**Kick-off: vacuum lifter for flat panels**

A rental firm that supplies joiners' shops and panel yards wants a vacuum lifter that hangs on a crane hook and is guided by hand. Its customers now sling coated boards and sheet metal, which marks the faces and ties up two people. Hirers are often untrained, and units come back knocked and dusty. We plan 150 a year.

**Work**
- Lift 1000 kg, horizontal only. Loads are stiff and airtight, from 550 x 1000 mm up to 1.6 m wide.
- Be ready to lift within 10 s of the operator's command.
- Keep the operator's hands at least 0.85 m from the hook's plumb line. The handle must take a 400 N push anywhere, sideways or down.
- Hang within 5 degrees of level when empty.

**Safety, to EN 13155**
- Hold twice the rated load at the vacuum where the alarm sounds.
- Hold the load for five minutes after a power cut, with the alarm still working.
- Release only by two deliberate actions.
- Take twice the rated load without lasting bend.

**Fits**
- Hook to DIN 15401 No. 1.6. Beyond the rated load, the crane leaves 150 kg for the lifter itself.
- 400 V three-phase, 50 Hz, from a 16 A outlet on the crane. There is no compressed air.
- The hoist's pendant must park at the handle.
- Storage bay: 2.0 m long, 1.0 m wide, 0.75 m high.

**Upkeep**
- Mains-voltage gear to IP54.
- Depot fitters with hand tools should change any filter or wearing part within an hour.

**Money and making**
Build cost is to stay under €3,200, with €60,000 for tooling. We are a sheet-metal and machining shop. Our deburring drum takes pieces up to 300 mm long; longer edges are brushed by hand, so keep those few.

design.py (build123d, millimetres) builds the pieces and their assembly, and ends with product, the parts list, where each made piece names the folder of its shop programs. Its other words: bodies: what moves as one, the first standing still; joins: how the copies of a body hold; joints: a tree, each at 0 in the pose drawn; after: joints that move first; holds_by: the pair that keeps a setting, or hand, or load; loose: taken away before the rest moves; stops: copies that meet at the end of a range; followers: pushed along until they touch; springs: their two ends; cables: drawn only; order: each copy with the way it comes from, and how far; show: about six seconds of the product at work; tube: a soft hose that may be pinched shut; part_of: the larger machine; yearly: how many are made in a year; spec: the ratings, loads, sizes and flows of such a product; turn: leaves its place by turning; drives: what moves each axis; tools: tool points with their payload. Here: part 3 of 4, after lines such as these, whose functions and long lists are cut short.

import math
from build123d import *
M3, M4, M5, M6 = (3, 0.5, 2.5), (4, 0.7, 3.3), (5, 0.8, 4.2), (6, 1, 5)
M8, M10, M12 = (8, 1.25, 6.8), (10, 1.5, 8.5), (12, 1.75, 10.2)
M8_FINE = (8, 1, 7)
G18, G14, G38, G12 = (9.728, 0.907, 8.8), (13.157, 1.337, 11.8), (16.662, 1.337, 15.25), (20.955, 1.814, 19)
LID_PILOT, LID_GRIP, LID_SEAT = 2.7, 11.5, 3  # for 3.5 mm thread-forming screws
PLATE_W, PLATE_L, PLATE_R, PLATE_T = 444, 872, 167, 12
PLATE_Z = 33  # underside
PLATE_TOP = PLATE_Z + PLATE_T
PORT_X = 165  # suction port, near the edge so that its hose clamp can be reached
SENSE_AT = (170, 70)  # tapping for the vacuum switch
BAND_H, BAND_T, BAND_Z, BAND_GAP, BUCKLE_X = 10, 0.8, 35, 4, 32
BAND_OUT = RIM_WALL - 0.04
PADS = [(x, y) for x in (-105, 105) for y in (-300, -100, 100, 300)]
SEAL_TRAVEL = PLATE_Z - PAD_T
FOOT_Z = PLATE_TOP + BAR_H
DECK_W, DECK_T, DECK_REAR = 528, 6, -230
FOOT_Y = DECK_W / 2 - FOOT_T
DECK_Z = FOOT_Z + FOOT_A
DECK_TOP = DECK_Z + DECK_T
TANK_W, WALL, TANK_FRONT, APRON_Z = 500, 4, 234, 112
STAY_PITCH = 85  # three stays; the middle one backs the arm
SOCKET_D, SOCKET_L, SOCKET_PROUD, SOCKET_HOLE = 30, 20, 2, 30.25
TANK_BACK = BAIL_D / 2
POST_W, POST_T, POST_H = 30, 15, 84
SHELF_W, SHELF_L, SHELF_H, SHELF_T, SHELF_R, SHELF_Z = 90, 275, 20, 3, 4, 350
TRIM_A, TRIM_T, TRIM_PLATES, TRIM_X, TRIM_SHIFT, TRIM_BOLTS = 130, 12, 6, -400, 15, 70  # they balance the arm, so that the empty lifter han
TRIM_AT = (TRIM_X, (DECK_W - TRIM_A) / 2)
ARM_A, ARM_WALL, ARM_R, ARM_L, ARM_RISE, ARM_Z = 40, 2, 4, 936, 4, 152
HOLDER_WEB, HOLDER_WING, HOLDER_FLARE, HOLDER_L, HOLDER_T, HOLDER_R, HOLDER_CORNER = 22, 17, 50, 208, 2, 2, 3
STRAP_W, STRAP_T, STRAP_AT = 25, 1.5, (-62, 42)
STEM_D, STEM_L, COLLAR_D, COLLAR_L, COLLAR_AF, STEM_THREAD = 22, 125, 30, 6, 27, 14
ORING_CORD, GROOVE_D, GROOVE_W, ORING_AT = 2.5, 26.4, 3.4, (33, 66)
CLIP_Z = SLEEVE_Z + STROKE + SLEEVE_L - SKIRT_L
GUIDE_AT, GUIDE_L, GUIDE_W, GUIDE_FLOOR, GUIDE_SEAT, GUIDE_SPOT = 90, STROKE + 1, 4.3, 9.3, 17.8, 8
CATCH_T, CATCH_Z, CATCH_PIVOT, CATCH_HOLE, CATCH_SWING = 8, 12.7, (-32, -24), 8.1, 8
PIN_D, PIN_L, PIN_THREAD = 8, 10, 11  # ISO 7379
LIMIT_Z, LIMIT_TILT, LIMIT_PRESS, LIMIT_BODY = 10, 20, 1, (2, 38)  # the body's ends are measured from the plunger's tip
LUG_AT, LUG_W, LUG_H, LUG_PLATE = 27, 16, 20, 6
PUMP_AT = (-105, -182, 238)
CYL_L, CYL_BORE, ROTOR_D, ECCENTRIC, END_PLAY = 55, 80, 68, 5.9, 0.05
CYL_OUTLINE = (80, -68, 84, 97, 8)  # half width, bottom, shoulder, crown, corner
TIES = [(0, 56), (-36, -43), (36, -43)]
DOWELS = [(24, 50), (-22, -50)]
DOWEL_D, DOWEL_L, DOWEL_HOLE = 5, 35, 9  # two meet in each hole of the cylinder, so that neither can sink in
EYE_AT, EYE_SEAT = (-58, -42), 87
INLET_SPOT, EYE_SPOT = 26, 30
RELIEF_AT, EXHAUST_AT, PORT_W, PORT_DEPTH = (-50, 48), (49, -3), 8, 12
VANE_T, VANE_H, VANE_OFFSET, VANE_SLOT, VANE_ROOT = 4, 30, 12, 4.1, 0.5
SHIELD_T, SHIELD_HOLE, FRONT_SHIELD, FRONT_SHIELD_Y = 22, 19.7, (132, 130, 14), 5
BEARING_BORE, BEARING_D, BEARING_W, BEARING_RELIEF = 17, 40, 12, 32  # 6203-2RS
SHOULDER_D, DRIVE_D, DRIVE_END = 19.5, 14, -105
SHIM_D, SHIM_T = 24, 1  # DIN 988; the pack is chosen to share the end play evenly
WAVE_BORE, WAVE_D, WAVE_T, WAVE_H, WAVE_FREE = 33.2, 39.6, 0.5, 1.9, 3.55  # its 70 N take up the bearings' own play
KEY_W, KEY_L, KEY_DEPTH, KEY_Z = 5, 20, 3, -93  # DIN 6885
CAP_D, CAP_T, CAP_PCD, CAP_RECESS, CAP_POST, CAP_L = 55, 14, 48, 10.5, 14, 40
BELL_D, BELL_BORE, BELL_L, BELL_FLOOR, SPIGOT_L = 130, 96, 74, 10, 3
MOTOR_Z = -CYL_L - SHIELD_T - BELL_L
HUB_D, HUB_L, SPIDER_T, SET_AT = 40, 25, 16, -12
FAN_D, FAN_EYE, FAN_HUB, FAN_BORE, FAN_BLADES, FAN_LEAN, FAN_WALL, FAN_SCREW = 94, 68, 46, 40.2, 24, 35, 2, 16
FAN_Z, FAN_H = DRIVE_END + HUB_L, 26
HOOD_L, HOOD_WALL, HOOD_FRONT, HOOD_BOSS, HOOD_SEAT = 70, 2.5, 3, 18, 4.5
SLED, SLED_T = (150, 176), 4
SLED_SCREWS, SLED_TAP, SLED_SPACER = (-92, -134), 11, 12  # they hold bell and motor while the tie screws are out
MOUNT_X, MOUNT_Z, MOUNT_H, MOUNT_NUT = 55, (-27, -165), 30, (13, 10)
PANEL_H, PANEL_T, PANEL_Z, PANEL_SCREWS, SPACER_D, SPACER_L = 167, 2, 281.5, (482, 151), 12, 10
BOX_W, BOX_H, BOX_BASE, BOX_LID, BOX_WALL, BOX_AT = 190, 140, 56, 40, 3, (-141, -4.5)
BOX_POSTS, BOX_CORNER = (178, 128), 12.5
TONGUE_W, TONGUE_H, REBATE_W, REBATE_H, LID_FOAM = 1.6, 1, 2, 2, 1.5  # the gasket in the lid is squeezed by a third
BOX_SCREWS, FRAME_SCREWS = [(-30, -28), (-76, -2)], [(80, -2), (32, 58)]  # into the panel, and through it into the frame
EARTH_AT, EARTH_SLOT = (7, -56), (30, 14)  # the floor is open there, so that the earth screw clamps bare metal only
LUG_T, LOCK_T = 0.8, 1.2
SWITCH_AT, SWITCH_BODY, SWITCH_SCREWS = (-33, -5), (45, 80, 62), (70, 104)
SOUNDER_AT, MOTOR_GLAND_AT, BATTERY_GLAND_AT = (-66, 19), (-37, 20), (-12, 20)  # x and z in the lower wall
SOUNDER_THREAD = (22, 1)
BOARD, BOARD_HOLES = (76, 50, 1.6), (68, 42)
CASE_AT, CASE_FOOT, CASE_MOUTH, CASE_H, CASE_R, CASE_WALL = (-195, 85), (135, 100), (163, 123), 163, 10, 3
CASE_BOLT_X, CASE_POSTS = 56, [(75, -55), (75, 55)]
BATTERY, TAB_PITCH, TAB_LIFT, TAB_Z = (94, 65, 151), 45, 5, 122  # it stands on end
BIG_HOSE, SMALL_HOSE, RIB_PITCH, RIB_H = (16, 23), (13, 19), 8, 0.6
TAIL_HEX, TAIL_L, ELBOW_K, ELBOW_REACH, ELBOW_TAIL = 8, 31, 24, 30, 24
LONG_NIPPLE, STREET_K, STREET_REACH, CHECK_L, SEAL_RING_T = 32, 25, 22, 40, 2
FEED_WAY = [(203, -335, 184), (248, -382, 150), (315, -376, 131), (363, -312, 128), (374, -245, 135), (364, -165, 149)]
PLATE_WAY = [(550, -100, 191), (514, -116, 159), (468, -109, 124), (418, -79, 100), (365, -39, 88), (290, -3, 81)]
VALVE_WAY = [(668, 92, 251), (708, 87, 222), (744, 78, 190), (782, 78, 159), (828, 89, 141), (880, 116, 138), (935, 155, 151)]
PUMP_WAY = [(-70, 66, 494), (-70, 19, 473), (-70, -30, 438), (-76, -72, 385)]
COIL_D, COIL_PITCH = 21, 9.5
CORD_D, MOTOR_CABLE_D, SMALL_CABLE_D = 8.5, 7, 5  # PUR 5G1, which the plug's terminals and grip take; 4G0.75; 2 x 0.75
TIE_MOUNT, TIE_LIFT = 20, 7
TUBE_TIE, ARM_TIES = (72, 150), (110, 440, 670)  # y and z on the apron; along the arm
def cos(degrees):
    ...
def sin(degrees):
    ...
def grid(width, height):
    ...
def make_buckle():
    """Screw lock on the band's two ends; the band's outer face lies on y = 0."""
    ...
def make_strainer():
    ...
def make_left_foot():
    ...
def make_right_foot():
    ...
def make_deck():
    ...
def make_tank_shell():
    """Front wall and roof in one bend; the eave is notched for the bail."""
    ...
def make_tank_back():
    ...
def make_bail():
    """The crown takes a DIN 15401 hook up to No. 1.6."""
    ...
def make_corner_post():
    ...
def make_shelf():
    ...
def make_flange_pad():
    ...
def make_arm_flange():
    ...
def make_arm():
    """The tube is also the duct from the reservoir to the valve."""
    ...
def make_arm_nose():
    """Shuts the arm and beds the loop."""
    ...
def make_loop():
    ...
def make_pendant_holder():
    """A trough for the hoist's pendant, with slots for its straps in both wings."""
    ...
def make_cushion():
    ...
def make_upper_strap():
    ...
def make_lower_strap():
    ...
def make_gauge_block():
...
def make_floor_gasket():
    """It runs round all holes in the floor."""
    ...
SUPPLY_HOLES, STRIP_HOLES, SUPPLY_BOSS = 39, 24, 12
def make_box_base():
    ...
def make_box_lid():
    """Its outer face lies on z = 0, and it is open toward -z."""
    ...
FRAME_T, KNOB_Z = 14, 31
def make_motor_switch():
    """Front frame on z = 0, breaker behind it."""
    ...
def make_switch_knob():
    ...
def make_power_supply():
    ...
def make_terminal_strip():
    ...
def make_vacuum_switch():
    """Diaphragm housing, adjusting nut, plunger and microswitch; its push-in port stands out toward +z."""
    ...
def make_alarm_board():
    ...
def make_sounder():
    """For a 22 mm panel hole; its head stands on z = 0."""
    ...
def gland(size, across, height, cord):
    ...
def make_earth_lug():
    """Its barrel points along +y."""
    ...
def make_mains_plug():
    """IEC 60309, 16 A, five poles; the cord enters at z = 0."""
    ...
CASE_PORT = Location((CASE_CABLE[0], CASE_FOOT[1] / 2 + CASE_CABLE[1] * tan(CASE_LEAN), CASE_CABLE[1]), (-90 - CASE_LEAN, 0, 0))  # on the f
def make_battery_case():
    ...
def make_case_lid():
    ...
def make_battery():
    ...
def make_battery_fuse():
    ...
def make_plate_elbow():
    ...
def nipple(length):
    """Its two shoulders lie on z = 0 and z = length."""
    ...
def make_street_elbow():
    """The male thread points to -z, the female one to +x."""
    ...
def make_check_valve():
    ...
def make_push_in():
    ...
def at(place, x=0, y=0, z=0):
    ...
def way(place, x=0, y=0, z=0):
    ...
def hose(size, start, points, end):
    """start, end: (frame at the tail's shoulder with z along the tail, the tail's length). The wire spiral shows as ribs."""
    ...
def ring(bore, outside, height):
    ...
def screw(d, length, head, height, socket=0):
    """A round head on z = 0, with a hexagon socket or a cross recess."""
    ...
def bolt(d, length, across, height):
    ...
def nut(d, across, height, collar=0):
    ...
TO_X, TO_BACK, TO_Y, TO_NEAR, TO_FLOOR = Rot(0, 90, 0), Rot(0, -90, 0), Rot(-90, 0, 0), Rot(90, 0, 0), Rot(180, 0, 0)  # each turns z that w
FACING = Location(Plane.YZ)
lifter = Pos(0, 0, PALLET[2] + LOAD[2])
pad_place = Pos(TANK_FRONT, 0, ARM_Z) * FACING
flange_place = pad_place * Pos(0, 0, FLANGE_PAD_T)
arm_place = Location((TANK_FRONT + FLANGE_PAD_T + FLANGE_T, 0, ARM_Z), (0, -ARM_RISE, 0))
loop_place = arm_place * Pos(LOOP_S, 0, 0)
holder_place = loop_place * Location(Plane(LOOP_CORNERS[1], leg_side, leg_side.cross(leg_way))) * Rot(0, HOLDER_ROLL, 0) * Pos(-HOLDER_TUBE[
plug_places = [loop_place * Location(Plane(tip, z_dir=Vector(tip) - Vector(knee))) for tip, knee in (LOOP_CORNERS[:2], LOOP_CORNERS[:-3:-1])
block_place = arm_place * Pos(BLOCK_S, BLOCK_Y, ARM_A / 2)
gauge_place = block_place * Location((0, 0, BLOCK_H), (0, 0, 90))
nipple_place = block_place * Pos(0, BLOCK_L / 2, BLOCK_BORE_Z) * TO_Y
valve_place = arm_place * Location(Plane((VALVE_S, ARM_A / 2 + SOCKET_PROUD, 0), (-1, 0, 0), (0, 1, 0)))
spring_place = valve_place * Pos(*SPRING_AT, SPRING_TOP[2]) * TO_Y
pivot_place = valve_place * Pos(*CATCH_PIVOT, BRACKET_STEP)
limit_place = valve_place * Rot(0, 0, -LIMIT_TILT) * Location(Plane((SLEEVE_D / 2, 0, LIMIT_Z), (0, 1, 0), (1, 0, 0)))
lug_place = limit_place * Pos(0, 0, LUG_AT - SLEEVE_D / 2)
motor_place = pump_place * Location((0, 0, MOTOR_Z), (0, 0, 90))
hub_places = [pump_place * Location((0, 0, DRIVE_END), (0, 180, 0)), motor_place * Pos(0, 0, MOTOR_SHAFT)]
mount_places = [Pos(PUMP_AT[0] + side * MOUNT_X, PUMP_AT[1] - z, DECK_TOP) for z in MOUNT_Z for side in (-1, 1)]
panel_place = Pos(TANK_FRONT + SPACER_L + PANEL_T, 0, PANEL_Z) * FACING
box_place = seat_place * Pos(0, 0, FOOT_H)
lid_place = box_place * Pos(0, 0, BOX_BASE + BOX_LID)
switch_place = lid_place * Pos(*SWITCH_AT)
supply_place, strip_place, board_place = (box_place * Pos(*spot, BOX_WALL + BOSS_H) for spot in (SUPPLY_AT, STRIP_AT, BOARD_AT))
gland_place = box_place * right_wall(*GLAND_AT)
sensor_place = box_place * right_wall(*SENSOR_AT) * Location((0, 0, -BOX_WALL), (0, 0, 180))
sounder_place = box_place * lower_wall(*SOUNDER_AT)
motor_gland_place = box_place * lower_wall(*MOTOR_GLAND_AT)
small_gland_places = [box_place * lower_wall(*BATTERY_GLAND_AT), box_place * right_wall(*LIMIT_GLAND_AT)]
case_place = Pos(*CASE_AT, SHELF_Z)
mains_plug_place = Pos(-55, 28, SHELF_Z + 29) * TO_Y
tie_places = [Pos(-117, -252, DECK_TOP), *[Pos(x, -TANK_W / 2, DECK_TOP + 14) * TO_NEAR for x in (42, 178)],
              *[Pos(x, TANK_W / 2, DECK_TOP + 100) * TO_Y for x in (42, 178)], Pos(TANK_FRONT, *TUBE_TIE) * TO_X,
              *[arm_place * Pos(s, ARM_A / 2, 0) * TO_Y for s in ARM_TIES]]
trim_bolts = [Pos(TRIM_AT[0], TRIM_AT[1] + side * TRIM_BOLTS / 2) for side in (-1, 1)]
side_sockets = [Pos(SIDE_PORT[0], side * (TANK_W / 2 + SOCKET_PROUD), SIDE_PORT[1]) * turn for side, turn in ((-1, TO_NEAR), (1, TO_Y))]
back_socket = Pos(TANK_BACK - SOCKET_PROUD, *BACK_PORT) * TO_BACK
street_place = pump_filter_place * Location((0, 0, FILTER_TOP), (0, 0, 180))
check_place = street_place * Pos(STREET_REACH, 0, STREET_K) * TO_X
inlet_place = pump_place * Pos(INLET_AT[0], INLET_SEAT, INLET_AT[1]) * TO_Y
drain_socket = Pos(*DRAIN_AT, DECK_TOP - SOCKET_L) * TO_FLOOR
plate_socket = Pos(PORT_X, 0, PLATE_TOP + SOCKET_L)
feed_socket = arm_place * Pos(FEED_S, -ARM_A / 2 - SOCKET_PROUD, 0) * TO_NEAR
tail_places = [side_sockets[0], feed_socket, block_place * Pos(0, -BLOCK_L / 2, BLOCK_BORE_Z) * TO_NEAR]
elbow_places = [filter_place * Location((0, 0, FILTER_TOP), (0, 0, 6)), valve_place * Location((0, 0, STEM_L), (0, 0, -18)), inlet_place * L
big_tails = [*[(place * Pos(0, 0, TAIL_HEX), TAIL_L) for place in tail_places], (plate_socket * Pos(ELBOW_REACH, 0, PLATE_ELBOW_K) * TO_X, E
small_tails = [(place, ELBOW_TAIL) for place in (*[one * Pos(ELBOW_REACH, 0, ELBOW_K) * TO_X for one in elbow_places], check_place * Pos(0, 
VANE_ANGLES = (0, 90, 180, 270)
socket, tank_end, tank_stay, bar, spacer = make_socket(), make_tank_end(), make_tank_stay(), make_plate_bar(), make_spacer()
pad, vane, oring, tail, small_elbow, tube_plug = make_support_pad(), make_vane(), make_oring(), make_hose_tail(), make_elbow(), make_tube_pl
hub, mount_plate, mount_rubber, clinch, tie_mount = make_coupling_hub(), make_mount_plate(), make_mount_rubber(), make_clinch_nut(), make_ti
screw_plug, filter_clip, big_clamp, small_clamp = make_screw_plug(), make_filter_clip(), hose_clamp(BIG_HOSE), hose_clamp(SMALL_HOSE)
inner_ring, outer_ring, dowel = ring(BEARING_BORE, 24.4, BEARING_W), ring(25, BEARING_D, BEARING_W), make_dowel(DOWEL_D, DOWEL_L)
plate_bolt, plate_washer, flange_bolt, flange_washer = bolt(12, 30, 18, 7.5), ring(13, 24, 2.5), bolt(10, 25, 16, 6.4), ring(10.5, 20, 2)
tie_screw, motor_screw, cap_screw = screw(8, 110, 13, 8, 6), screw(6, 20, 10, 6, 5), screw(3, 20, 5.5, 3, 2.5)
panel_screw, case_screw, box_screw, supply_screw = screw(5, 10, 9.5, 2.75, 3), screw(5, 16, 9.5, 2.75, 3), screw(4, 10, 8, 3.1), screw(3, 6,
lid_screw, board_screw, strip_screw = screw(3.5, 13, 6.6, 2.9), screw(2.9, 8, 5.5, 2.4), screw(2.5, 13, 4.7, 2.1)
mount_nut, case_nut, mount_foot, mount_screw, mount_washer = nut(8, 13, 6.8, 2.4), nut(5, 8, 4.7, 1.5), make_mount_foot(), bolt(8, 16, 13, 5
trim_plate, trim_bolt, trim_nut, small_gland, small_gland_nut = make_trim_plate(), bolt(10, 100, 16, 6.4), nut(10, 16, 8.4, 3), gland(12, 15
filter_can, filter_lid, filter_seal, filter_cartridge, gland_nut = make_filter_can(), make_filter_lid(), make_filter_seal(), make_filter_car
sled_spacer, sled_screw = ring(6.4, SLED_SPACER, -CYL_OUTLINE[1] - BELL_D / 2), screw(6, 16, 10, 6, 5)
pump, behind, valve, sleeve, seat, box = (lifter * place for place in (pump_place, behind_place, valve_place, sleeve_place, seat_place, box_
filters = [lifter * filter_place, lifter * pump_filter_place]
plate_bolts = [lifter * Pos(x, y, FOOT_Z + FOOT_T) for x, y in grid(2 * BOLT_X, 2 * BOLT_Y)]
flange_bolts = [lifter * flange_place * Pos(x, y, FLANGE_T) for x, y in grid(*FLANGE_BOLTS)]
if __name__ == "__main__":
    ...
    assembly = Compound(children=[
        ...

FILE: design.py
        lifter * Pos(BUCKLE_X, -PLATE_L / 2 - BAND_OUT - BAND_T, BAND_Z + BAND_H / 2) * make_buckle(),  # Buckle-1
        *[lifter * Pos(x, y, SEAL_TRAVEL) * pad for x, y in PADS],  # Support pad
        lifter * Pos(PORT_X, 0, PLATE_Z) * TO_FLOOR * make_strainer(),  # Strainer-1
        lifter * plate_socket * make_plate_elbow(),  # Plate elbow-1
        lifter * Pos(*SENSE_AT, PLATE_TOP) * make_push_in(),  # Push-in fitting-1
        *[place * plate_washer for place in plate_bolts],  # Plate washer
        *[place * Pos(0, 0, 2.5) * plate_bolt for place in plate_bolts],  # Plate bolt
        lifter * Pos(0, -FOOT_Y, FOOT_Z) * make_left_foot(),  # Left foot-1
        lifter * Pos(0, FOOT_Y, FOOT_Z) * make_right_foot(),  # Right foot-1
        lifter * Pos(0, 0, DECK_Z) * make_deck(),  # Deck-1
        lifter * make_tank_shell(),  # Tank shell-1
        lifter * Pos(TANK_BACK, 0, 0) * FACING * make_tank_back(),  # Tank back-1
        *[lifter * Pos(0, y, 0) * TO_NEAR * tank_end for y in (WALL - TANK_W / 2, TANK_W / 2)],  # Tank end
        *[lifter * Pos(0, k * STAY_PITCH + WALL / 2, 0) * TO_NEAR * tank_stay for k in (-1, 1, 0)],  # Tank stay
        *[lifter * place * socket for place in (*side_sockets, back_socket, drain_socket, plate_socket, feed_socket, valve_place)],  # Socket
        *[lifter * place * screw_plug for place in (side_sockets[1], drain_socket)],  # Screw plug
        lifter * make_bail(),  # Bail-1
        lifter * Pos(TANK_FRONT + POST_T / 2, POST_W / 2 - FOOT_Y, APRON_Z) * make_corner_post(),  # Corner post-1
        lifter * Pos(TANK_BACK, CASE_AT[1], SHELF_Z) * make_shelf(),  # Shelf-1
        *[lifter * Pos(*TRIM_AT, DECK_TOP + k * TRIM_T) * trim_plate for k in range(TRIM_PLATES)],  # Trim plate
        *[lifter * place * Pos(0, 0, z) * flange_washer for z in (DECK_TOP + TRIM_PLATES * TRIM_T, DECK_Z - 2) for place in trim_bolts],  # Trim washer
        *[lifter * place * Pos(0, 0, DECK_TOP + TRIM_PLATES * TRIM_T + 2) * trim_bolt for place in trim_bolts],  # Trim bolt
        *[lifter * place * Pos(0, 0, DECK_Z - 2) * TO_FLOOR * trim_nut for place in trim_bolts],  # Trim nut
        lifter * pad_place * make_flange_pad(),  # Flange pad-1
        *[lifter * panel_place * Pos(x, y, -PANEL_T) * spacer for x, y in grid(*PANEL_SCREWS)],  # Spacer
        *[seat * Pos(x, y, -PANEL_T) * spacer for x, y in (*FRAME_SCREWS, EARTH_AT)],  # Spacer
        lifter * flange_place * make_arm_flange(),  # Arm flange-1
        *[place * flange_washer for place in flange_bolts],  # Flange washer
        *[place * Pos(0, 0, 2) * flange_bolt for place in flange_bolts],  # Flange bolt
        lifter * arm_place * make_arm(),  # Arm-1
        lifter * arm_place * Pos(ARM_L, 0, 0) * TO_NEAR * make_arm_nose(),  # Arm nose-1
        lifter * loop_place * make_loop(),  # Loop-1
        *[lifter * place * tube_plug for place in plug_places],  # Tube plug
        lifter * holder_place * make_pendant_holder(),  # Pendant holder-1
        lifter * holder_place * Pos(0, 0, HOLDER_T) * make_cushion(),  # Cushion-1
        lifter * holder_place * Pos(0, STRAP_AT[0], 0) * make_lower_strap(),  # Lower strap-1
        lifter * holder_place * Pos(0, STRAP_AT[1], 0) * make_upper_strap(),  # Upper strap-1
        lifter * block_place * make_gauge_block(),  # Gauge block-1
        lifter * gauge_place * make_gauge_stem(),  # Gauge stem-1
        lifter * gauge_place * make_gauge_case(),  # Gauge case-1
        lifter * gauge_place * make_gauge_dial(),  # Gauge dial-1
        lifter * gauge_place * make_gauge_hand(),  # Gauge hand-1
        lifter * nipple_place * nipple(TAIL_HEX),  # Nipple-1
        lifter * back_socket * nipple(LONG_NIPPLE),  # Long nipple-1
        *[place * filter_can for place in filters],  # Filter can
        *[place * Pos(0, 0, FILTER_MOUTH) * filter_lid for place in filters],  # Filter lid
        *[place * Pos(0, 0, FILTER_MOUTH - 2.2) * filter_seal for place in filters],  # Filter seal
        *[place * Pos(0, 0, FILTER_MOUTH - 2) * filter_cartridge for place in filters],  # Filter cartridge
        *[place * Location((0, 0, FILTER_MOUTH), (0, 0, angle)) * filter_clip for place in filters for angle in (15, 195)],  # Filter clip
        valve * make_valve_stem(),  # Valve stem-1
        valve * Pos(0, 0, CLIP_Z) * make_circlip(),  # Circlip-1
        sleeve * make_valve_sleeve(),  # Valve sleeve-1
        *[sleeve * Pos(0, 0, z) * oring for z in ORING_AT],  # O-ring
        sleeve * Pos(-GUIDE_SEAT, 0, GUIDE_AT) * TO_BACK * screw(4, 8, 7, 4, 3),  # Guide screw-1
        sleeve * make_return_spring(),  # Return spring-1
        valve * make_catch_bracket(),  # Catch bracket-1
        lifter * pivot_place * mount_washer,  # Catch washer-1
        valve * Pos(0, 0, CATCH_Z) * make_valve_catch(),  # Valve catch-1
        lifter * pivot_place * make_catch_pin(),  # Catch pin-1
        lifter * spring_place * make_catch_spring(),  # Catch spring-1
        lifter * lug_place * make_switch_lug(),  # Switch lug-1
        lifter * limit_place * make_limit_switch(),  # Valve switch-1
        lifter * limit_place * make_limit_plunger(),  # Switch plunger-1
        lifter * lug_place * Pos(0, 0, LUG_PLATE) * nut(8, 13, 4),  # Valve switch nut-1
        *[lifter * place * tail for place in tail_places],  # Hose tail
        *[lifter * place * small_elbow for place in elbow_places],  # Elbow
        lifter * inlet_place * ring(17, INLET_SPOT - 1, SEAL_RING_T),  # Inlet ring-1
        lifter * street_place * make_street_elbow(),  # Street elbow-1
        lifter * check_place * make_check_valve(),  # Check valve-1
        lifter * hose(BIG_HOSE, big_tails[0], FEED_WAY, big_tails[1]),  # Feed hose-1
        lifter * hose(BIG_HOSE, big_tails[2], PLATE_WAY, big_tails[3]),  # Plate hose-1
        lifter * hose(SMALL_HOSE, small_tails[0], VALVE_WAY, small_tails[1]),  # Valve hose-1

        lifter * hose(SMALL_HOSE, small_tails[3], PUMP_WAY, small_tails[2]),  # Pump hose-1
        *[lifter * place * Location((0, 0, 4), (0, 0, turn)) * big_clamp for (place, _), turn in zip(big_tails, (-45, -90, -90, 90))],  # Big clamp
        *[lifter * place * Pos(0, 0, 4) * small_clamp for place, _ in small_tails],  # Small clamp
        pump * make_pump_cylinder(),  # Pump cylinder-1
        pump * make_front_shield(),  # Front shield-1
        behind * make_rear_shield(),  # Rear shield-1
        *[pump * Pos(x, y, z - CYL_L / 2) * dowel for z in (0, -DOWEL_L) for x, y in DOWELS],  # Dowel
        pump * make_pump_rotor(),  # Pump rotor-1
        *[pump * Rot(0, 0, angle) * Pos(vane_reach(angle), VANE_OFFSET, 0) * vane for angle in VANE_ANGLES],  # Vane
        *[place * Pos(0, 0, BEARING_Z) * inner_ring for place in (pump, behind)],  # Inner ring
        *[place * Pos(0, 0, BEARING_Z) * outer_ring for place in (pump, behind)],  # Outer ring
        pump * Pos(0, 0, FRONT_SHOULDER) * ring(BEARING_BORE + 0.1, SHIM_D, SHIM_T),  # Shim-1
        behind * Pos(0, 0, BEARING_Z - WAVE_H) * make_wave_washer(),  # Wave washer-1
        pump * Pos(0, 0, SHIELD_T) * ring(8.4, 23, 4),  # Shaft washer-1
        pump * Pos(0, 0, SHIELD_T + 4) * bolt(8, 16, 13, 5.3),  # Shaft bolt-1
        pump * Pos(0, 0, SHIELD_T) * make_bearing_cap(),  # Bearing cap-1
        *[pump * Pos(x, y, SHIELD_T + CAP_T) * cap_screw for x, y in CAP_SCREWS],  # Cap screw
        *[pump * Pos(x, y, SHIELD_T) * tie_screw for x, y in TIES],  # Tie screw
        pump * Location(Plane((0, DRIVE_D / 2 - KEY_DEPTH, KEY_Z), (0, 0, 1), (0, 1, 0))) * make_key(),  # Key-1
        *[lifter * place * hub for place in hub_places],  # Coupling hub
        lifter * hub_places[0] * Pos(0, -DRIVE_D / 2 - FAN_SCREW, SET_AT) * TO_NEAR * grub_screw(FAN_SCREW),  # Fan screw-1
        lifter * hub_places[1] * Pos(0, -DRIVE_D / 2 - 10, SET_AT) * TO_NEAR * grub_screw(10),  # Set screw-1
        pump * Pos(0, 0, FAN_Z) * make_pump_fan(),  # Pump fan-1
        pump * Pos(0, 0, -CYL_L) * make_fan_cowl(),  # Fan cowl-1
        pump * Pos(0, 0, DRIVE_END - SPIDER_T) * make_coupling_spider(),  # Coupling spider-1
        pump * Pos(0, 0, MOTOR_Z) * make_motor_bell(),  # Motor bell-1
        *[pump * Pos(x, y, MOTOR_Z + BELL_FLOOR) * motor_screw for x, y in MOTOR_SCREWS],  # Motor screw
        lifter * motor_place * make_motor(),  # Motor-1
        lifter * motor_place * make_motor_cowl(),  # Motor cowl-1
        lifter * motor_place * make_motor_shaft(),  # Motor shaft-1
        pump * Pos(*RELIEF_AT, SHIELD_T) * make_relief_valve(),  # Relief valve-1
        pump * Pos(*EXHAUST_AT, SHIELD_T) * make_silencer(),  # Silencer-1
        pump * Pos(EYE_AT[0], EYE_SEAT, EYE_AT[1]) * TO_Y * Rot(0, 0, 35) * make_eye_bolt(),  # Eye bolt-1
        pump * make_pump_hood(),  # Pump hood-1
        pump * Pos(0, 0, HOOD_L - HOOD_SEAT) * ring(6.4, 12, 1.6),  # Hood washer-1
        pump * Pos(0, 0, HOOD_L - HOOD_SEAT + 1.6) * screw(6, 16, 10.5, 3.3, 4),  # Hood screw-1
        lifter * Pos(PUMP_AT[0], PUMP_AT[1] - sum(MOUNT_Z) / 2, DECK_TOP + MOUNT_H) * make_pump_sled(),  # Pump sled-1
        *[pump * Pos(0, CYL_OUTLINE[1], z) * TO_Y * sled_spacer for z in SLED_SCREWS],  # Sled spacer
        *[pump * Pos(0, CYL_OUTLINE[1] - SLED_T, z) * TO_NEAR * sled_screw for z in SLED_SCREWS],  # Sled screw
        *[lifter * place * Pos(0, 0, MOUNT_H) * TO_FLOOR * mount_plate for place in mount_places],  # Mount plate
        *[lifter * place * Pos(0, 0, 2) * mount_rubber for place in mount_places],  # Mount rubber
        *[lifter * place * mount_foot for place in mount_places],  # Mount foot
        *[lifter * place * Pos(0, 0, -DECK_T) * TO_FLOOR * mount_washer for place in mount_places],  # Mount washer
        *[lifter * place * Pos(0, 0, -DECK_T - 1.6) * TO_FLOOR * mount_screw for place in mount_places],  # Mount screw
        *[lifter * place * Pos(0, 0, MOUNT_H + SLED_T) * mount_nut for place in mount_places[2:]],  # Mount nut
        lifter * panel_place * make_front_panel(),  # Front panel-1
        *[lifter * panel_place * Pos(x, y) * panel_screw for x, y in grid(*PANEL_SCREWS)],  # Panel screw
        *[seat * Pos(x, y, -PANEL_T) * TO_FLOOR * clinch for x, y in BOX_SCREWS],  # Clinch nut
        *[box * Pos(x, y, BOX_WALL) * box_screw for x, y in BOX_SCREWS],  # Box screw
        *[box * Pos(x, y, BOX_WALL) * case_screw for x, y in FRAME_SCREWS],  # Frame screw
        seat * Pos(*EARTH_AT) * make_earth_lug(),  # Earth lug-1
        seat * Pos(*EARTH_AT, LUG_T) * ring(5.1, 9.2, LOCK_T),  # Lock washer-1
        seat * Pos(*EARTH_AT, LUG_T + LOCK_T) * panel_screw,  # Earth screw-1
        seat * make_floor_gasket(),  # Floor gasket-1
        box * Pos(0, 0, BOX_BASE + REBATE_H - LID_FOAM) * make_lid_gasket(),  # Lid gasket-1
        box * make_box_base(),  # Box base-1
        lifter * lid_place * make_box_lid(),  # Box lid-1
        *[box * Pos(x, y, BOX_BASE + LID_SEAT) * lid_screw for x, y in grid(*BOX_POSTS)],  # Lid screw
        *[lifter * switch_place * Pos(x, y, LID_SEAT) * lid_screw for x, y in grid(*SWITCH_SCREWS)],  # Lid screw
        *[lifter * case_place * Pos(x, y, CASE_H + LID_SEAT) * lid_screw for x, y in CASE_POSTS],  # Lid screw
        lifter * switch_place * make_motor_switch(),  # Motor switch-1
        lifter * switch_place * Pos(0, 0, KNOB_Z) * make_switch_knob(),  # Switch knob-1
        lifter * supply_place * make_power_supply(),  # Power supply-1
        *[lifter * supply_place * Pos(side * SUPPLY_HOLES / 2, 0, -4) * TO_FLOOR * supply_screw for side in (-1, 1)],  # Supply screw
        lifter * strip_place * make_terminal_strip(),  # Terminal strip-1
        *[lifter * strip_place * Pos(0, side * STRIP_HOLES / 2, 7) * strip_screw for side in (-1, 1)],  # Strip screw
        lifter * board_place * make_alarm_board(),  # Alarm board-1
        *[lifter * board_place * Pos(x, y, BOARD[2]) * board_screw for x, y in grid(*BOARD_HOLES)],  # Board screw
        lifter * sensor_place * make_vacuum_switch(),  # Vacuum switch-1
        lifter * sensor_place * Pos(0, 0, BOX_WALL) * nut(G18[0], 14, 4),  # Switch nut-1
        lifter * sounder_place * make_sounder(),  # Sounder-1
        lifter * sounder_place * Pos(0, 0, -BOX_WALL) * TO_FLOOR * nut(SOUNDER_THREAD[0], 25, 5),  # Sounder nut-1
        lifter * gland_place * gland(16, 19, 25, CORD_D),  # Gland-1
        lifter * motor_gland_place * gland(16, 19, 25, MOTOR_CABLE_D),  # Motor gland-1
        *[lifter * place * Pos(0, 0, -BOX_WALL) * TO_FLOOR * gland_nut for place in (gland_place, motor_gland_place)],  # Gland nut
        *[lifter * place * small_gland for place in small_gland_places],  # Small gland
        *[lifter * place * Pos(0, 0, -BOX_WALL) * TO_FLOOR * small_gland_nut for place in small_gland_places],  # Small gland nut
        lifter * mains_plug_place * make_mains_plug(),  # Mains plug-1
        *[lifter * place * tie_mount for place in tie_places],  # Tie mount
        lifter * case_place * make_battery_case(),  # Battery case-1
        lifter * case_place * Pos(0, 0, CASE_H) * make_case_lid(),  # Case lid-1
        lifter * case_place * Pos(0, 0, CASE_WALL) * make_battery(),  # Battery-1
        lifter * case_place * Pos(BATTERY[0] / 2 + TAB_LIFT, TAB_PITCH / 2, CASE_WALL + TAB_Z) * make_battery_fuse(),  # Battery fuse-1
        lifter * case_place * CASE_PORT * small_gland,  # Case gland-1
        lifter * case_place * CASE_PORT * Pos(0, 0, -CASE_WALL) * TO_FLOOR * small_gland_nut,  # Case gland nut-1
        *[lifter * case_place * Pos(side * CASE_BOLT_X, 0, CASE_WALL) * case_screw for side in (-1, 1)],  # Case screw
        *[lifter * case_place * Pos(side * CASE_BOLT_X, 0, -SHELF_T) * TO_FLOOR * case_nut for side in (-1, 1)],  # Case nut
    ])


# ---------------------------------------------------------------- the product

def copies(name, first, last=None):
    """Name-1 to Name-first, or Name-first to Name-last."""
    return [f"{name}-{k}" for k in (range(first, last + 1) if last else range(1, first + 1))]


def thread(male, size, start, end):
    """start, end: points, or places on the z axis."""
    start, end = (list(p) if isinstance(p, tuple) else [0, 0, p] for p in (start, end))
    return {"male": male, "d": size[0], "pitch": size[1], "from": start, "to": end}


def made(folder, material, finish, **more):
    return {"folder": folder, "material": material, "finish": finish, **more}


def bought(name, material, finish, grams, *threads, **more):
    return {"bought": name, "material": material, "finish": finish, "grams": grams, **({"threads": list(threads)} if threads else {}), **more}


def put(names, toward=None, travel=40):
    step = {"put": [names] if isinstance(names, str) else names}
    return {**step, "from": toward, "travel": travel} if toward else step


def laid(name, how):
    return {"put": [name], "in_place": how}


def listed(steps):
    """Every copy that the order of assembly puts in."""
    return [name for step in steps for name in (listed(step["steps"]) if "group" in step else step["put"]) if name[0] != "@"]


def spot(place, x=0, y=0, z=0):
    return at(lifter * place, x, y, z)


def cable(d, finish, *points):
    """Points in the lifter's frame; each is passed in the direction from the one before to the one after."""
    points = [Vector(*p) for p in points]
    ways = [((b - a).normalized() + (c - b).normalized()).normalized() for a, b, c in zip(points, points[1:], points[2:])]
    ways = [(points[1] - points[0]).normalized(), *ways, (points[-1] - points[-2]).normalized()]
    return {"d": d, "finish": finish, "through": [["lifter", at(lifter, *p), list(w)] for p, w in zip(points, ways)]}


def in_box(*points):
    return [at(box_place, *p) for p in points]


def on_arm(s):
    """A cable's place in a tie mount on the arm's far face."""
    return at(arm_place, s, ARM_A / 2 + TIE_LIFT)


def filter_parts(k):
    return [f"Filter {name}-{k}" for name in ("can", "lid", "seal", "cartridge")] + copies("Filter clip", 2 * k - 1, 2 * k)


def mount_parts(k):
    return [f"Mount {name}-{k}" for name in ("plate", "rubber", "foot")]


def through_wall(gland_name, nut_name, place):
    """A gland from outside the box, and its nut from inside."""
    return [put(gland_name, way(place, z=1)), {"put": [nut_name], "path": [way(place, z=-8), [50, 0, 0]]}]


def coil(points):
    """The turns of the coiled cord round its hanging line, six points a turn."""
    line = Edge.make_spline([Vector(*p) for p in points])
    steps = 6 * round(line.length / COIL_PITCH)
    across, turns = Vector(1, 0, 0), []
    for k in range(steps + 1):
        along = line % (k / steps)
        across = (across - along * across.dot(along)).normalized()
        radius = COIL_D / 2 * min(1, k / 6, (steps - k) / 6)
        turns.append(tuple(line @ (k / steps) + (across * cos(60 * k) + along.cross(across) * sin(60 * k)) * radius))
    return turns


STEEL, STRONG, PAINT = "mild steel S235", "structural steel S355", "#dfe2e0 paint"  # RAL 7035
MOTOR = "IEC induction motor 71 B14, 0.37 kW, 1370 rpm, 230/400 V"
GAUGE = "pressure gauge 63, vacuum -1 to 0 bar, G1/4 below"
FILTER = "inline vacuum filter G1/2 with paper cartridge, clipped lid"
SWITCH = "motor protection switch 400 V, 1 to 1.6 A, three-pole, flush frame IP55 with rotary knob"
COUPLING = "jaw coupling size 19, bores 14 with keyway"
MOUNT = "anti-vibration bobbin, 30 dia. x 30, M8 stud and M8 female thread"
LIMIT = "ball plunger limit switch M8 x 1, IP67, normally open, 24 V 0.5 A, switches at 0.4 mm, 2 mm travel"
HOSE = {"material": "rubber-soft PVC", "finish": "#8f8d89 plastic"}
RIGHT, LEFT, FAR, NEAR, ABOVE, BELOW = [1, 0, 0], [-1, 0, 0], [0, 1, 0], [0, -1, 0], [0, 0, 1], [0, 0, -1]
ARM_WAY, ARM_UP, ARM_DOWN = way(arm_place, x=1), way(arm_place, z=1), way(arm_place, z=-1)
VANE_TRAVEL = (min(map(vane_reach, range(360))), max(map(vane_reach, range(360))))
ON_ROOF = CORD_D / 2 + 1.5
PHASES = ("brown plastic", "black plastic", "grey plastic")
CORES_AT = (MOTOR_GLAND_AT[0], -48, MOTOR_GLAND_AT[1])  # where the motor cable's sheath ends

BODIES = {
    "floor": ["Pallet-1"],
    "load": ["Load panel-1"],
    "sleeve": ["Valve sleeve-1", *copies("O-ring", 2), "Guide screw-1"],
    "catch": ["Valve catch-1"],
    "plunger": ["Switch plunger-1"],
    "rotor": ["Pump rotor-1", *copies("Inner ring", 2), "Shim-1", "Shaft washer-1", "Shaft bolt-1", "Key-1", *copies("Coupling hub", 2), "Pump fan-1", "Fan screw-1", "Set screw-1",
              "Coupling spider-1", "Motor shaft-1"],
    **{f"vane {k}": [f"Vane-{k}"] for k in range(1, 5)},
    "knob": ["Switch knob-1"],
    "hand": ["Gauge hand-1"],
}

ORDER = [
    put("Pallet-1"), put("Load panel-1", ABOVE),
    {"group": "plate", "steps": [
        put("Suction plate-1"), put([*copies("Plate bar", 2), "Socket-5"], ABOVE), put("Seal strip-1", BELOW), put(copies("Support pad", 8), BELOW), put("Strainer-1", BELOW), put("Seal rim-1", ABOVE),
        put("Seal ring-1", BELOW), {"group": "band", "steps": [put("Seal band-1"), put("Buckle-1", NEAR)]}, put("@band", ABOVE, 60), put(["Plate elbow-1", "Push-in fitting-1"], ABOVE),
        laid("Plate hose-1", "threaded"), laid("Big clamp-4", "opened")]},  # this clamp is pinched while the plate still lies open
    put("@plate", ABOVE),
    {"group": "frame", "steps": [
        put("Deck-1"), put(["Left foot-1", "Right foot-1", "Socket-4"], BELOW), put("Tank shell-1", RIGHT, 260), put("Tank stay-3", LEFT, 230), put(copies("Tank stay", 2), LEFT, 230),
        put("Tank back-1", LEFT), put("Socket-3", LEFT), put("Tank end-1", NEAR), put("Tank end-2", FAR), put("Socket-1", NEAR), put("Socket-2", FAR), put("Bail-1", LEFT, 260), put("Shelf-1", LEFT),
        put(["Corner post-1", "Flange pad-1", *copies("Spacer", 7)], RIGHT), put("Screw plug-1", FAR), put("Screw plug-2", BELOW),
        {"group": "pump", "steps": [
            put("Pump cylinder-1"), put(copies("Dowel", 2), NEAR), put(copies("Dowel", 3, 4), FAR), put("Rear shield-1", FAR), put("Pump rotor-1", NEAR, 130),
            put(copies("Vane", 4), NEAR, 80), put("Front shield-1", NEAR), put("Shim-1", NEAR), put(["Inner ring-1", "Outer ring-1"], NEAR),
            put("Wave washer-1", FAR, 60), put(["Inner ring-2", "Outer ring-2"], FAR, 60),
            put("Shaft washer-1", NEAR), put("Shaft bolt-1", NEAR), put("Bearing cap-1", NEAR), put(copies("Cap screw", 3), NEAR), put("Key-1", ABOVE), put("Coupling hub-1", FAR), put("Pump fan-1", FAR, 50),
            put("Fan screw-1", BELOW, 45), put("Coupling spider-1", FAR),
            {"group": "drive", "steps": [put(["Motor-1", "Motor cowl-1", "Motor shaft-1"]), put("Coupling hub-2", NEAR), put("Set screw-1", RIGHT, 20),
                                          put("Motor bell-1", NEAR, 60), put(copies("Motor screw", 4), NEAR, 100), put("Fan cowl-1", NEAR, 60)]},
            put("@drive", FAR, 70), put(copies("Tie screw", 3), NEAR, 120), put(["Relief valve-1", "Silencer-1"], NEAR), put("Pump hood-1", NEAR, 80), put("Hood washer-1", NEAR), put("Hood screw-1", NEAR),
            put("Inlet ring-1", ABOVE), put("Elbow-3", ABOVE), put("Eye bolt-1", ABOVE),
            {"group": "sled", "steps": [
                put("Pump sled-1"), *[put(mount_parts(k), BELOW) for k in (3, 4)], put(copies("Mount nut", 2), ABOVE),
                put(copies("Sled spacer", 2), ABOVE)]},
            put("@sled", BELOW), put(copies("Sled screw", 2), BELOW), *[put(mount_parts(k), BELOW) for k in (1, 2)]]},
        {"put": ["@pump"], "path": [[0, 0, 2], [0, -460, 0]]}, put(copies("Mount washer", 4), BELOW, 10), put(copies("Mount screw", 4), BELOW, 20),
        put("Long nipple-1", LEFT), put(filter_parts(2), LEFT), put("Street elbow-1", ABOVE), put("Check valve-1", NEAR, 15), put("Hose tail-1", NEAR),
        *[put(name, ABOVE) for name in copies("Trim plate", TRIM_PLATES)], put(copies("Trim washer", 2), ABOVE), put(copies("Trim bolt", 2), ABOVE, 110),
        put(copies("Trim washer", 3, 4), BELOW), put(copies("Trim nut", 2), BELOW),
        put("Tie mount-1", ABOVE, 12), put(copies("Tie mount", 2, 3), NEAR), put(copies("Tie mount", 4, 5), FAR), put("Tie mount-6", RIGHT),
        put("Battery case-1", ABOVE), put(copies("Case screw", 2), ABOVE, 200), put(copies("Case nut", 2), BELOW, 14),
        put("Case gland-1", way(CASE_PORT, z=1)), put("Case gland nut-1", way(CASE_PORT, z=-1), 10), put("Battery-1", ABOVE, 180), put("Battery fuse-1", ABOVE), put("Case lid-1", ABOVE),
        put(copies("Lid screw", 9, 10), ABOVE, 80)]},
    put("@frame", ABOVE, 60), put(copies("Plate washer", 4), ABOVE, 10), put(copies("Plate bolt", 4), ABOVE, 35),
    {"group": "handle", "steps": [
        put("Arm-1"), put("Arm flange-1", LEFT), put("Arm nose-1", ARM_WAY), put("Socket-6", NEAR), put(["Socket-7", "Catch bracket-1", "Switch lug-1"], FAR), put("Gauge block-1", ARM_UP), put("Loop-1", ARM_WAY),
        put("Pendant holder-1", way(holder_place, z=1)), put("Cushion-1", way(holder_place, z=1)),
        *[put(f"Tube plug-{k}", way(place, z=1), 20) for k, place in enumerate(plug_places, 1)], laid("Lower strap-1", "tied"), laid("Upper strap-1", "tied"),
        put(copies("Hose tail", 2, 3), NEAR), put(["Gauge stem-1", "Gauge case-1", "Gauge dial-1", "Gauge hand-1"], ARM_UP), put("Nipple-1", FAR),
        put(filter_parts(1), FAR), put("Elbow-1", ARM_UP), put(copies("Tie mount", 7, 9), FAR, 15),
        {"group": "valve", "steps": [
            put("Valve sleeve-1"), put("O-ring-1", NEAR, 50), put("O-ring-2", FAR, 50), put("Return spring-1", NEAR), put("Valve stem-1", NEAR, 130), put("Guide screw-1", ARM_WAY),
            put("Circlip-1", FAR, 10)]},
        put("@valve", FAR, 30), put("Elbow-2", FAR, 15), put("Catch spring-1", ARM_DOWN), put("Catch washer-1", FAR, 20), put("Valve catch-1", ARM_DOWN), put("Catch pin-1", FAR, 25),
        put(["Valve switch-1", "Switch plunger-1"], way(limit_place, z=1), 20), put("Valve switch nut-1", way(limit_place, z=1), 30)]},
    put("@handle", RIGHT), put(copies("Flange washer", 4), RIGHT, 10), put(copies("Flange bolt", 4), RIGHT, 30),
    {"group": "panel", "steps": [
        put("Front panel-1"), put(copies("Clinch nut", 2), LEFT), put("Floor gasket-1", RIGHT),
        {"group": "box", "steps": [
            put("Box base-1"), put("Power supply-1", RIGHT, 70), put(copies("Supply screw", 2), LEFT), put(["Terminal strip-1", "Alarm board-1"], RIGHT, 70),
            put([*copies("Strip screw", 2), *copies("Board screw", 4)], RIGHT, 70), {"put": ["Vacuum switch-1"], "path": [way(sensor_place, z=-24), [70, 0, 0]]}, put("Switch nut-1", way(sensor_place, z=1)),
            *through_wall("Gland-1", "Gland nut-1", gland_place), *through_wall("Motor gland-1", "Gland nut-2", motor_gland_place),
            *[step for k, place in enumerate(small_gland_places, 1) for step in through_wall(f"Small gland-{k}", f"Small gland nut-{k}", place)],
            put("Sounder-1", way(sounder_place, z=1)), {"put": ["Sounder nut-1"], "path": [way(sounder_place, z=-28), [50, 0, 0]]}]},
        put("@box", RIGHT), put(copies("Box screw", 2), RIGHT, 70)]},
    put("@panel", RIGHT), put(copies("Panel screw", 4), RIGHT), put([*copies("Frame screw", 2), "Earth lug-1"], RIGHT, 70), put("Lock washer-1", RIGHT, 70), put("Earth screw-1", RIGHT, 70),
    {"group": "lid", "steps": [put("Box lid-1"), put("Lid gasket-1", LEFT), put(["Motor switch-1", "Switch knob-1"], RIGHT, 70), put(copies("Lid screw", 5, 8), RIGHT)]},
    put("@lid", RIGHT, 40), put(copies("Lid screw", 4), RIGHT, 60),
    # Each clamp is slid onto its hose, the hose is pushed on its tail, and the clamp's ear is pinched
    *[laid(name, "threaded") for name in ("Feed hose-1", "Valve hose-1", "Pump hose-1")],
    *[laid(name, "opened") for name in (*copies("Big clamp", 3), *copies("Small clamp", 4))],
    put("Mains plug-1", ABOVE, 10),
]

product = {
    "name": "Vacuum lifter, single oval plate, 1000 kg",
    "yearly": 150,
    "pieces": {
        "Suction plate": made("suction_plate", STEEL, PAINT),
        "Plate bar": made("plate_bar", STEEL, PAINT),
        "Seal rim": made("seal_rim", "rubber NBR", "black rubber"),
        "Seal strip": made("seal_strip", STEEL, PAINT),
        "Seal ring": made("seal_ring", "foam", "#8c3d32 rubber"),  # closed-cell NBR sponge
        "Seal band": made("seal_band", "stainless steel 304", "stainless steel", flexible=True),
        "Support pad": made("support_pad", "rubber NBR", "black rubber"),
        "Left foot": made("left_foot", STRONG, PAINT),
        "Right foot": made("right_foot", STRONG, PAINT),
        "Deck": made("deck", STEEL, PAINT),
        "Tank shell": made("tank_shell", STEEL, PAINT),
        "Tank back": made("tank_back", STEEL, PAINT),
        "Tank end": made("tank_end", STEEL, PAINT),
        "Tank stay": made("tank_stay", STEEL, PAINT),
        "Socket": made("socket", STEEL, PAINT, threads=[thread(False, G12, 0, -SOCKET_L)]),
        "Bail": made("bail", STRONG, PAINT),
        "Corner post": made("corner_post", STEEL, PAINT),
        "Shelf": made("shelf", STEEL, PAINT),
        "Trim plate": made("trim_plate", STEEL, PAINT),
        "Flange pad": made("flange_pad", STEEL, PAINT),
        "Spacer": made("spacer", STEEL, PAINT),
        "Arm flange": made("arm_flange", STEEL, PAINT),
        "Arm": made("arm", STRONG, PAINT),
        "Arm nose": made("arm_nose", STEEL, PAINT),
        "Loop": made("loop", STRONG, PAINT),
        "Pendant holder": made("pendant_holder", STRONG, PAINT),
        "Cushion": made("cushion", "foam", "#303032 rubber"),
        "Gauge block": made("gauge_block", STEEL, PAINT),
        "Valve stem": made("valve_stem", "stainless steel 420", "stainless steel", threads=[thread(True, G12, -STEM_RELIEF[0], -STEM_THREAD)]),
        "Valve sleeve": made("valve_sleeve", "aluminium 6061-T6", "black anodised"),
        "Valve catch": made("valve_catch", "steel C45", "blackened steel"),
        "Catch spring": made("catch_spring", "stainless steel 304", "stainless steel"),
        "Return spring": made("return_spring", "stainless steel 304", "stainless steel"),
        "Catch bracket": made("catch_bracket", STEEL, PAINT),
        "Switch lug": made("switch_lug", STEEL, PAINT, threads=[thread(False, M8_FINE, 0, LUG_PLATE)]),
        "Pump cylinder": made("pump_cylinder", "cast iron", PAINT),
        "Front shield": made("front_shield", "cast iron", "blackened steel"),
        "Rear shield": made("rear_shield", "cast iron", PAINT),
        "Pump rotor": made("pump_rotor", "steel C45", "steel"),
        "Motor bell": made("motor_bell", "aluminium 6061-T6", PAINT),
        "Bearing cap": made("bearing_cap", "aluminium 6061-T6", "aluminium"),
        "Pump hood": made("pump_hood", "PA6-GF30", "#dfe2e0 plastic"),
        "Pump fan": made("pump_fan", "PA12", "black plastic"),
        "Fan cowl": made("fan_cowl", "PA12", "#dfe2e0 plastic"),
        "Pump sled": made("pump_sled", STEEL, PAINT),
        "Front panel": made("front_panel", STEEL, PAINT),
        "Box base": made("box_base", "PC-ABS V0", "#e4e6e4 plastic"),
        "Box lid": made("box_lid", "PC-ABS V0", "#e4e6e4 plastic"),
        "Lid gasket": made("lid_gasket", "foam", "black rubber"),  # closed-cell EPDM sponge
        "Floor gasket": made("floor_gasket", "foam", "black rubber"),  # closed-cell EPDM sponge
        "Alarm board": made("alarm_board", "FR4", "green plastic"),
        "Battery case": made("battery_case", "ABS", "black plastic"),
        "Case lid": made("case_lid", "ABS", "#1f45a0 plastic"),
        "Pallet": bought("pressed wood pallet 800 x 600", "MDF", "#a8794e paint", 4500, prop=True),
        "Load panel": bought("melamine-faced chipboard 19 mm", "MDF", "white plastic", 6700, prop=True),
        "Buckle": bought("screw lock for 10 mm clamp band", "stainless steel 304", "stainless steel", 22),
        "Strainer": bought("screw-in suction strainer G1/2", "stainless steel 304", "stainless steel", 20, thread(True, G12, 0, -9)),
        "Plate elbow": bought("elbow G1/2 with hose tail 16 mm", "brass", "nickel", 150, thread(True, G12, 0, -10)),
        "Elbow": bought("elbow G3/8 with hose tail 13 mm", "brass", "nickel", 115, thread(True, G38, 0, -10)),
        "Hose tail": bought("hose barb fitting G1/2, hose 16 mm, straight, brass", "brass", "nickel", 70, thread(True, G12, 0, -13)),
        "Nipple": bought("double nipple G1/2", "brass", "nickel", 58, thread(True, G12, 0, -12), thread(True, G12, TAIL_HEX, TAIL_HEX + 12)),
        "Long nipple": bought("long double nipple G1/2", "brass", "nickel", 125, thread(True, G12, 0, -12), thread(True, G12, LONG_NIPPLE, LONG_NIPPLE + 12)),
        "Street elbow": bought("street elbow G3/8, male and female", "brass", "nickel", 90, thread(True, G38, 0, -10),
                               thread(False, G38, (STREET_REACH, 0, STREET_K), (STREET_REACH - 12, 0, STREET_K))),
        "Inlet ring": bought("sealing washer for G3/8, 17 x 25 x 2, polyamide", "PA6", "black plastic", 0.6),
        "Push-in fitting": bought("push-in fitting G1/8, tube 4 mm, with 0.5 mm restrictor", "brass", "nickel", 10, thread(True, G18, 0, -6)),
        "Screw plug": bought("screw plug DIN 908 G1/2 with seal", "steel", "zinc steel", 48, thread(True, G12, 0, -14)),
        "Check valve": bought("vacuum check valve, flow from G3/8 male to hose tail 13 mm, NBR seat", "brass", "nickel", 150, thread(True, G38, 0, -10)),
        "Feed hose": {"bought": "vacuum hose 16 x 23, soft PVC with wire spiral", "grams": 200, "tube": BIG_HOSE[1], **HOSE},
        "Plate hose": {"bought": "vacuum hose 16 x 23, soft PVC with wire spiral, 0.55 m", "grams": 170, "tube": BIG_HOSE[1], **HOSE},
        "Valve hose": {"bought": "vacuum hose 13 x 19, soft PVC with wire spiral", "grams": 110, "tube": SMALL_HOSE[1], **HOSE},
        "Pump hose": {"bought": "vacuum hose 13 x 19, polyurethane with wire spiral, to 100 C, 0.35 m", "grams": 75, "tube": SMALL_HOSE[1], "material": "rubber-soft polyurethane",
                      "finish": "#b9b8b0 plastic"},
        "Big clamp": bought("ear hose clamp 23 mm", "stainless steel 304", "stainless steel", 3.6, flexible=True),
        "Small clamp": bought("ear hose clamp 19 mm", "stainless steel 304", "stainless steel", 3, flexible=True),
        "Tube plug": bought("ribbed tube plug for tube dia. 26.9", "TPE", "black plastic", 3),
        "Lower strap": bought("hook-and-loop strap 25 x 300", "fabric", "#303032 rubber", 6),
        "Upper strap": bought("hook-and-loop strap 25 x 250", "fabric", "#303032 rubber", 5),
        "Gauge stem": bought(GAUGE, "brass", "brass", 38, thread(True, G14, 0, -11)),
        "Gauge case": bought(GAUGE, STEEL, "black paint", 77),
        "Gauge dial": bought(GAUGE, "aluminium", "white paint", 4),
        "Gauge hand": bought(GAUGE, "aluminium", "black paint", 0.1),
        "Filter can": bought(FILTER, STEEL, "black paint", 290, thread(False, G12, (0, -FILTER_REACH, 0), (0, 14 - FILTER_REACH, 0)), thread(False, G38, FILTER_TOP, FILTER_TOP - 11)),
        "Filter lid": bought(FILTER, STEEL, "black paint", 90),
        "Filter seal": bought(FILTER, "rubber NBR", "black rubber", 2),
        "Filter cartridge": bought(FILTER, "card", "#e6d9a8 plastic", 40),
        "Filter clip": bought(FILTER, "stainless steel 304", "stainless steel", 6),
        "O-ring": {"bought": "ORING 22x2.5"},
        "Circlip": bought("shaft circlip DIN 471 22 x 1.2, groove 21 x 1.3", "spring steel", "blackened steel", 1.6, flexible=True),
        "Catch pin": bought("shoulder screw 8 x 10, M6, ISO 7379, 12.9", "alloy steel 12.9", "blackened steel", 11.1, thread(True, M6, -2.6, -PIN_THREAD)),
        "Valve switch": bought(LIMIT, "brass", "nickel", 12, thread(True, M8_FINE, *LIMIT_BODY)),
        "Switch plunger": bought(LIMIT, "stainless steel 420", "stainless steel", 1),
        "Vane": bought("carbon vane 54.9 x 30 x 4", "carbon", "black plastic", 11),
        "Inner ring": {"bought": "BEARING 6203"},
        "Outer ring": {"bought": "BEARING 6203"},
        "Shim": bought("shim ring 17 x 24 x 1, steel, DIN 988", "steel", "steel", 1.8),
        "Wave washer": bought("wave spring washer for bearing 6203, 39.6 x 33.2 x 0.5, 70 N", "spring steel", "steel", 1.4, flexible=True),
        "Sled spacer": bought("round spacer 6.4 x 12 x 3, steel", "steel", "zinc steel", 1.9),
        "Key": bought("parallel key DIN 6885 A 5 x 5 x 20", "steel C45", "steel", 3.7),
        "Coupling hub": bought(COUPLING, "aluminium", "aluminium", 85, thread(False, M5, (0, -HUB_D / 2, SET_AT), (0, -DRIVE_D / 2, SET_AT))),
        "Coupling spider": bought(COUPLING, "TPU", "red plastic", 13),
        "Motor": bought(MOTOR, "aluminium", PAINT, 5280, *[thread(False, M6, (*p, 0), (*p, -11)) for p in MOTOR_SCREWS]),
        "Motor cowl": bought(MOTOR, STEEL, PAINT, 180),
        "Motor shaft": bought(MOTOR, "steel C45", "steel", 540),
        "Relief valve": bought("vacuum relief valve G1/4 with sintered air filter, set to -0.85 bar", "brass", "black plastic", 80, thread(True, G14, 0, -10)),
        "Silencer": bought("exhaust silencer G3/8", "PA6", "dark grey plastic", 45, thread(True, G38, 0, -10)),
        "Eye bolt": bought("eye bolt DIN580 M8, 140 kg, steel C15E", "steel", PAINT, 60, thread(True, M8, 0, -13)),
        "Mount plate": bought(MOUNT, "steel", "zinc steel", 18, thread(True, M8, 0, -20)),
        "Mount foot": bought(MOUNT, "steel", "zinc steel", 17, thread(False, M8, 0, MOUNT_NUT[1])),
        "Mount rubber": bought(MOUNT, "rubber, 55 shore a", "black rubber", 21),
        "Motor switch": bought(SWITCH, "PC V0", "#e4e6e4 plastic", 420),
        "Switch knob": bought(SWITCH, "PC V0", "black plastic", 22),
        "Power supply": bought("enclosed power supply 15 V 15 W, 1 A, fused, trimmed to 14 V, 62.5 x 51 x 28", "aluminium", "aluminium", 130,
                               *[thread(False, M3, (x, 0, 0), (x, 0, 3)) for x in (-SUPPLY_HOLES / 2, SUPPLY_HOLES / 2)]),

        "Terminal strip": bought("mains connector block, L1 L2 L3 N PE, 450 V 24 A", "PA6", "white plastic", 12),
        "Vacuum switch": bought("vacuum switch, set to open at -0.7 bar on falling vacuum, 1 A, sealed G1/8 bulkhead with push-in port for tube 4 mm", "aluminium", "aluminium", 45, thread(True, G18, 0, 10)),
        "Switch nut": bought("lock nut G1/8", "brass", "nickel", 3, thread(False, G18, 0, 4)),
        "Gland": {"bought": "GLAND M16", "finish": "black plastic"},
        "Motor gland": {"bought": "GLAND M16", "finish": "grey plastic"},
        "Small gland": {"bought": "GLAND M12", "finish": "grey plastic"},
        "Small gland nut": bought("gland lock nut M12 x 1.5", "PA6", "black plastic", 1, thread(False, (12, 1.5), 0, 4)),
        "Gland nut": bought("gland lock nut M16 x 1.5", "PA6", "black plastic", 2, thread(False, (16, 1.5), 0, 4)),
        "Sounder": bought("panel buzzer 22 mm, 12 V 30 mA, 90 dB, IP65", "PA6", "black plastic", 20, thread(True, SOUNDER_THREAD, 0, -14)),
        "Sounder nut": bought("ring nut M22 x 1", "PA6", "black plastic", 1.2, thread(False, SOUNDER_THREAD, 0, 5)),
        "Mains plug": bought("mains plug IEC 60309, 400 V 16 A, 3P+N+PE, with phase inverter", "PA6", "red plastic", 160),
        "Tie mount": bought("adhesive cable tie mount 20 x 20 with tie", "PA6", "#efeee2 plastic", 1.5),
        "Battery": bought("sealed lead battery 12 V 7 Ah", "ABS", "dark grey plastic", 2200),
        "Battery fuse": bought("push-on fuse holder for a 4.8 mm tab, with mini blade fuse 2 A", "PA6", "black plastic", 6),
        "Case gland": {"bought": "GLAND M12", "finish": "black plastic"},
        "Case gland nut": bought("gland lock nut M12 x 1.5", "PA6", "black plastic", 1, thread(False, (12, 1.5), 0, 4)),
        "Earth lug": bought("tinned earth lug for an M5 screw, 1.5 mm2", "copper", "zinc steel", 0.9),
        "Lock washer": bought("spring lock washer M5, DIN 127 B, 5.1 x 9.2 x 1.2", "zinc steel", "zinc steel", 0.4),
        "Shaft washer": bought("hardened washer DIN 6340, 8.4 x 23 x 4", "steel C45", "blackened steel", 11),
        **{name: {"bought": size} for name, size in (
            ("Plate bolt", "ISO4017 M12x30"), ("Plate washer", "ISO7089 M12"), ("Flange bolt", "ISO4017 M10x25"), ("Flange washer", "ISO7089 M10"),
            ("Guide screw", "ISO4762 M4x8"), ("Set screw", "ISO4026 M5x10"), ("Fan screw", "ISO4026 M5x16"), ("Hood washer", "ISO7089 M6"), ("Dowel", "ISO2338 5x35"), ("Shaft bolt", "ISO4017 M8x16"),
            ("Cap screw", "ISO4762 M3x20"), ("Tie screw", "ISO4762 M8x110"), ("Motor screw", "ISO4762 M6x20"), ("Hood screw", "ISO7380 M6x16"), ("Sled screw", "ISO4762 M6x16"),
            ("Mount nut", "ISO7040 M8"), ("Panel screw", "ISO7380 M5x10"), ("Clinch nut", "CLINCH M4"), ("Box screw", "ISO7045 M4x10"),
            ("Mount screw", "ISO4017 M8x16"), ("Mount washer", "ISO7089 M8"), ("Catch washer", "ISO7089 M8"), ("Valve switch nut", "ISO4035 M8x1"),
            ("Trim bolt", "ISO4017 M10x100"), ("Trim washer", "ISO7089 M10"), ("Trim nut", "ISO7040 M10"),
            ("Frame screw", "ISO7380 M5x16"), ("Earth screw", "ISO7380 M5x10"), ("Lid screw", "TAPPING 3.5x13"), ("Supply screw", "ISO7045 M3x6"), ("Strip screw", "TAPPING 2.5x13"),
            ("Board screw", "TAPPING 2.9x8"), ("Case screw", "ISO7380 M5x16"), ("Case nut", "ISO7040 M5"))},
    },
    "bodies": {**BODIES, "lifter": [name for name in listed(ORDER) if not any(name in body for body in BODIES.values())]},
    "joins": [
        # Pipe threads go in with anaerobic sealant; the bolts of plate and arm, and all screws and studs of pump and valve, with threadlocker.
        # MAG seams, continuous and airtight round the reservoir and the arm
        *[[a, b, "weld"] for b, others in {
            "Suction plate-1": [*copies("Plate bar", 2), "Socket-5", "Seal strip-1"],
            "Deck-1": ["Left foot-1", "Right foot-1", "Tank back-1", "Tank shell-1", *copies("Tank end", 2), *copies("Tank stay", 3), "Socket-4"],
            "Tank back-1": [*copies("Tank stay", 2), *copies("Tank end", 2), "Socket-3", "Bail-1", "Shelf-1"],
            "Tank shell-1": ["Tank back-1", *copies("Tank end", 2), *copies("Tank stay", 3), "Corner post-1", "Flange pad-1", *copies("Spacer", 7)],
            "Tank end-1": ["Socket-1"], "Tank end-2": ["Socket-2"],
            "Bail-1": ["Left foot-1", "Right foot-1"],
            "Arm-1": ["Arm flange-1", "Arm nose-1", "Socket-6", "Socket-7", "Gauge block-1", "Catch bracket-1", "Switch lug-1"],
            "Loop-1": ["Arm nose-1", "Pendant holder-1"]}.items() for a in others],
        ["Seal band-1", "Seal rim-1", "clamp"], ["Seal rim-1", "Suction plate-1", "press"], ["Buckle-1", "Seal band-1", "weld"],  # one end is spot-welded, the screw draws the other
        ["Seal ring-1", "Suction plate-1", "glue"], ["Seal ring-1", "Seal strip-1", "glue"],  # over its whole back: this joint is the airtight one
        *[[pad, "Suction plate-1", "glue"] for pad in copies("Support pad", 8)],
        *[[plug, "Loop-1", "press"] for plug in copies("Tube plug", 2)],
        ["Cushion-1", "Pendant holder-1", "glue"], ["Upper strap-1", "Pendant holder-1", "tie"], ["Lower strap-1", "Loop-1", "tie"],  # the straps close by hook and loop
        ["Circlip-1", "Valve stem-1", "snap"], ["Lid gasket-1", "Box lid-1", "glue"], ["Floor gasket-1", "Front panel-1", "glue"],
        *[[dowel, "Pump cylinder-1", "press"] for dowel in copies("Dowel", 4)],
        ["Inner ring-2", "Pump rotor-1", "press"], ["Key-1", "Pump rotor-1", "press"],
        *[[clinch, "Front panel-1", "press"] for clinch in copies("Clinch nut", 2)],
        *[[f"Tie mount-{k}", seat, "glue"] for k, seat in enumerate(("Deck-1", "Tank end-1", "Tank end-1", "Tank end-2", "Tank end-2", "Tank shell-1", *["Arm-1"] * len(ARM_TIES)), 1)],
        ["Battery fuse-1", "Battery-1", "press"],
        ["Mains plug-1", "Shelf-1", "rests"],
        *[join for hose_name, ends in {
            "Feed hose-1": [("Hose tail-1", "Big clamp-1"), ("Hose tail-2", "Big clamp-2")], "Plate hose-1": [("Hose tail-3", "Big clamp-3"), ("Plate elbow-1", "Big clamp-4")],
            "Valve hose-1": [("Elbow-1", "Small clamp-1"), ("Elbow-2", "Small clamp-2")], "Pump hose-1": [("Elbow-3", "Small clamp-3"), ("Check valve-1", "Small clamp-4")]}.items()
          for tail_name, clamp in ends for join in ([hose_name, tail_name, "press"], [clamp, hose_name, "crimp"])],
    ],
    "part_of": "jib crane with chain hoist",
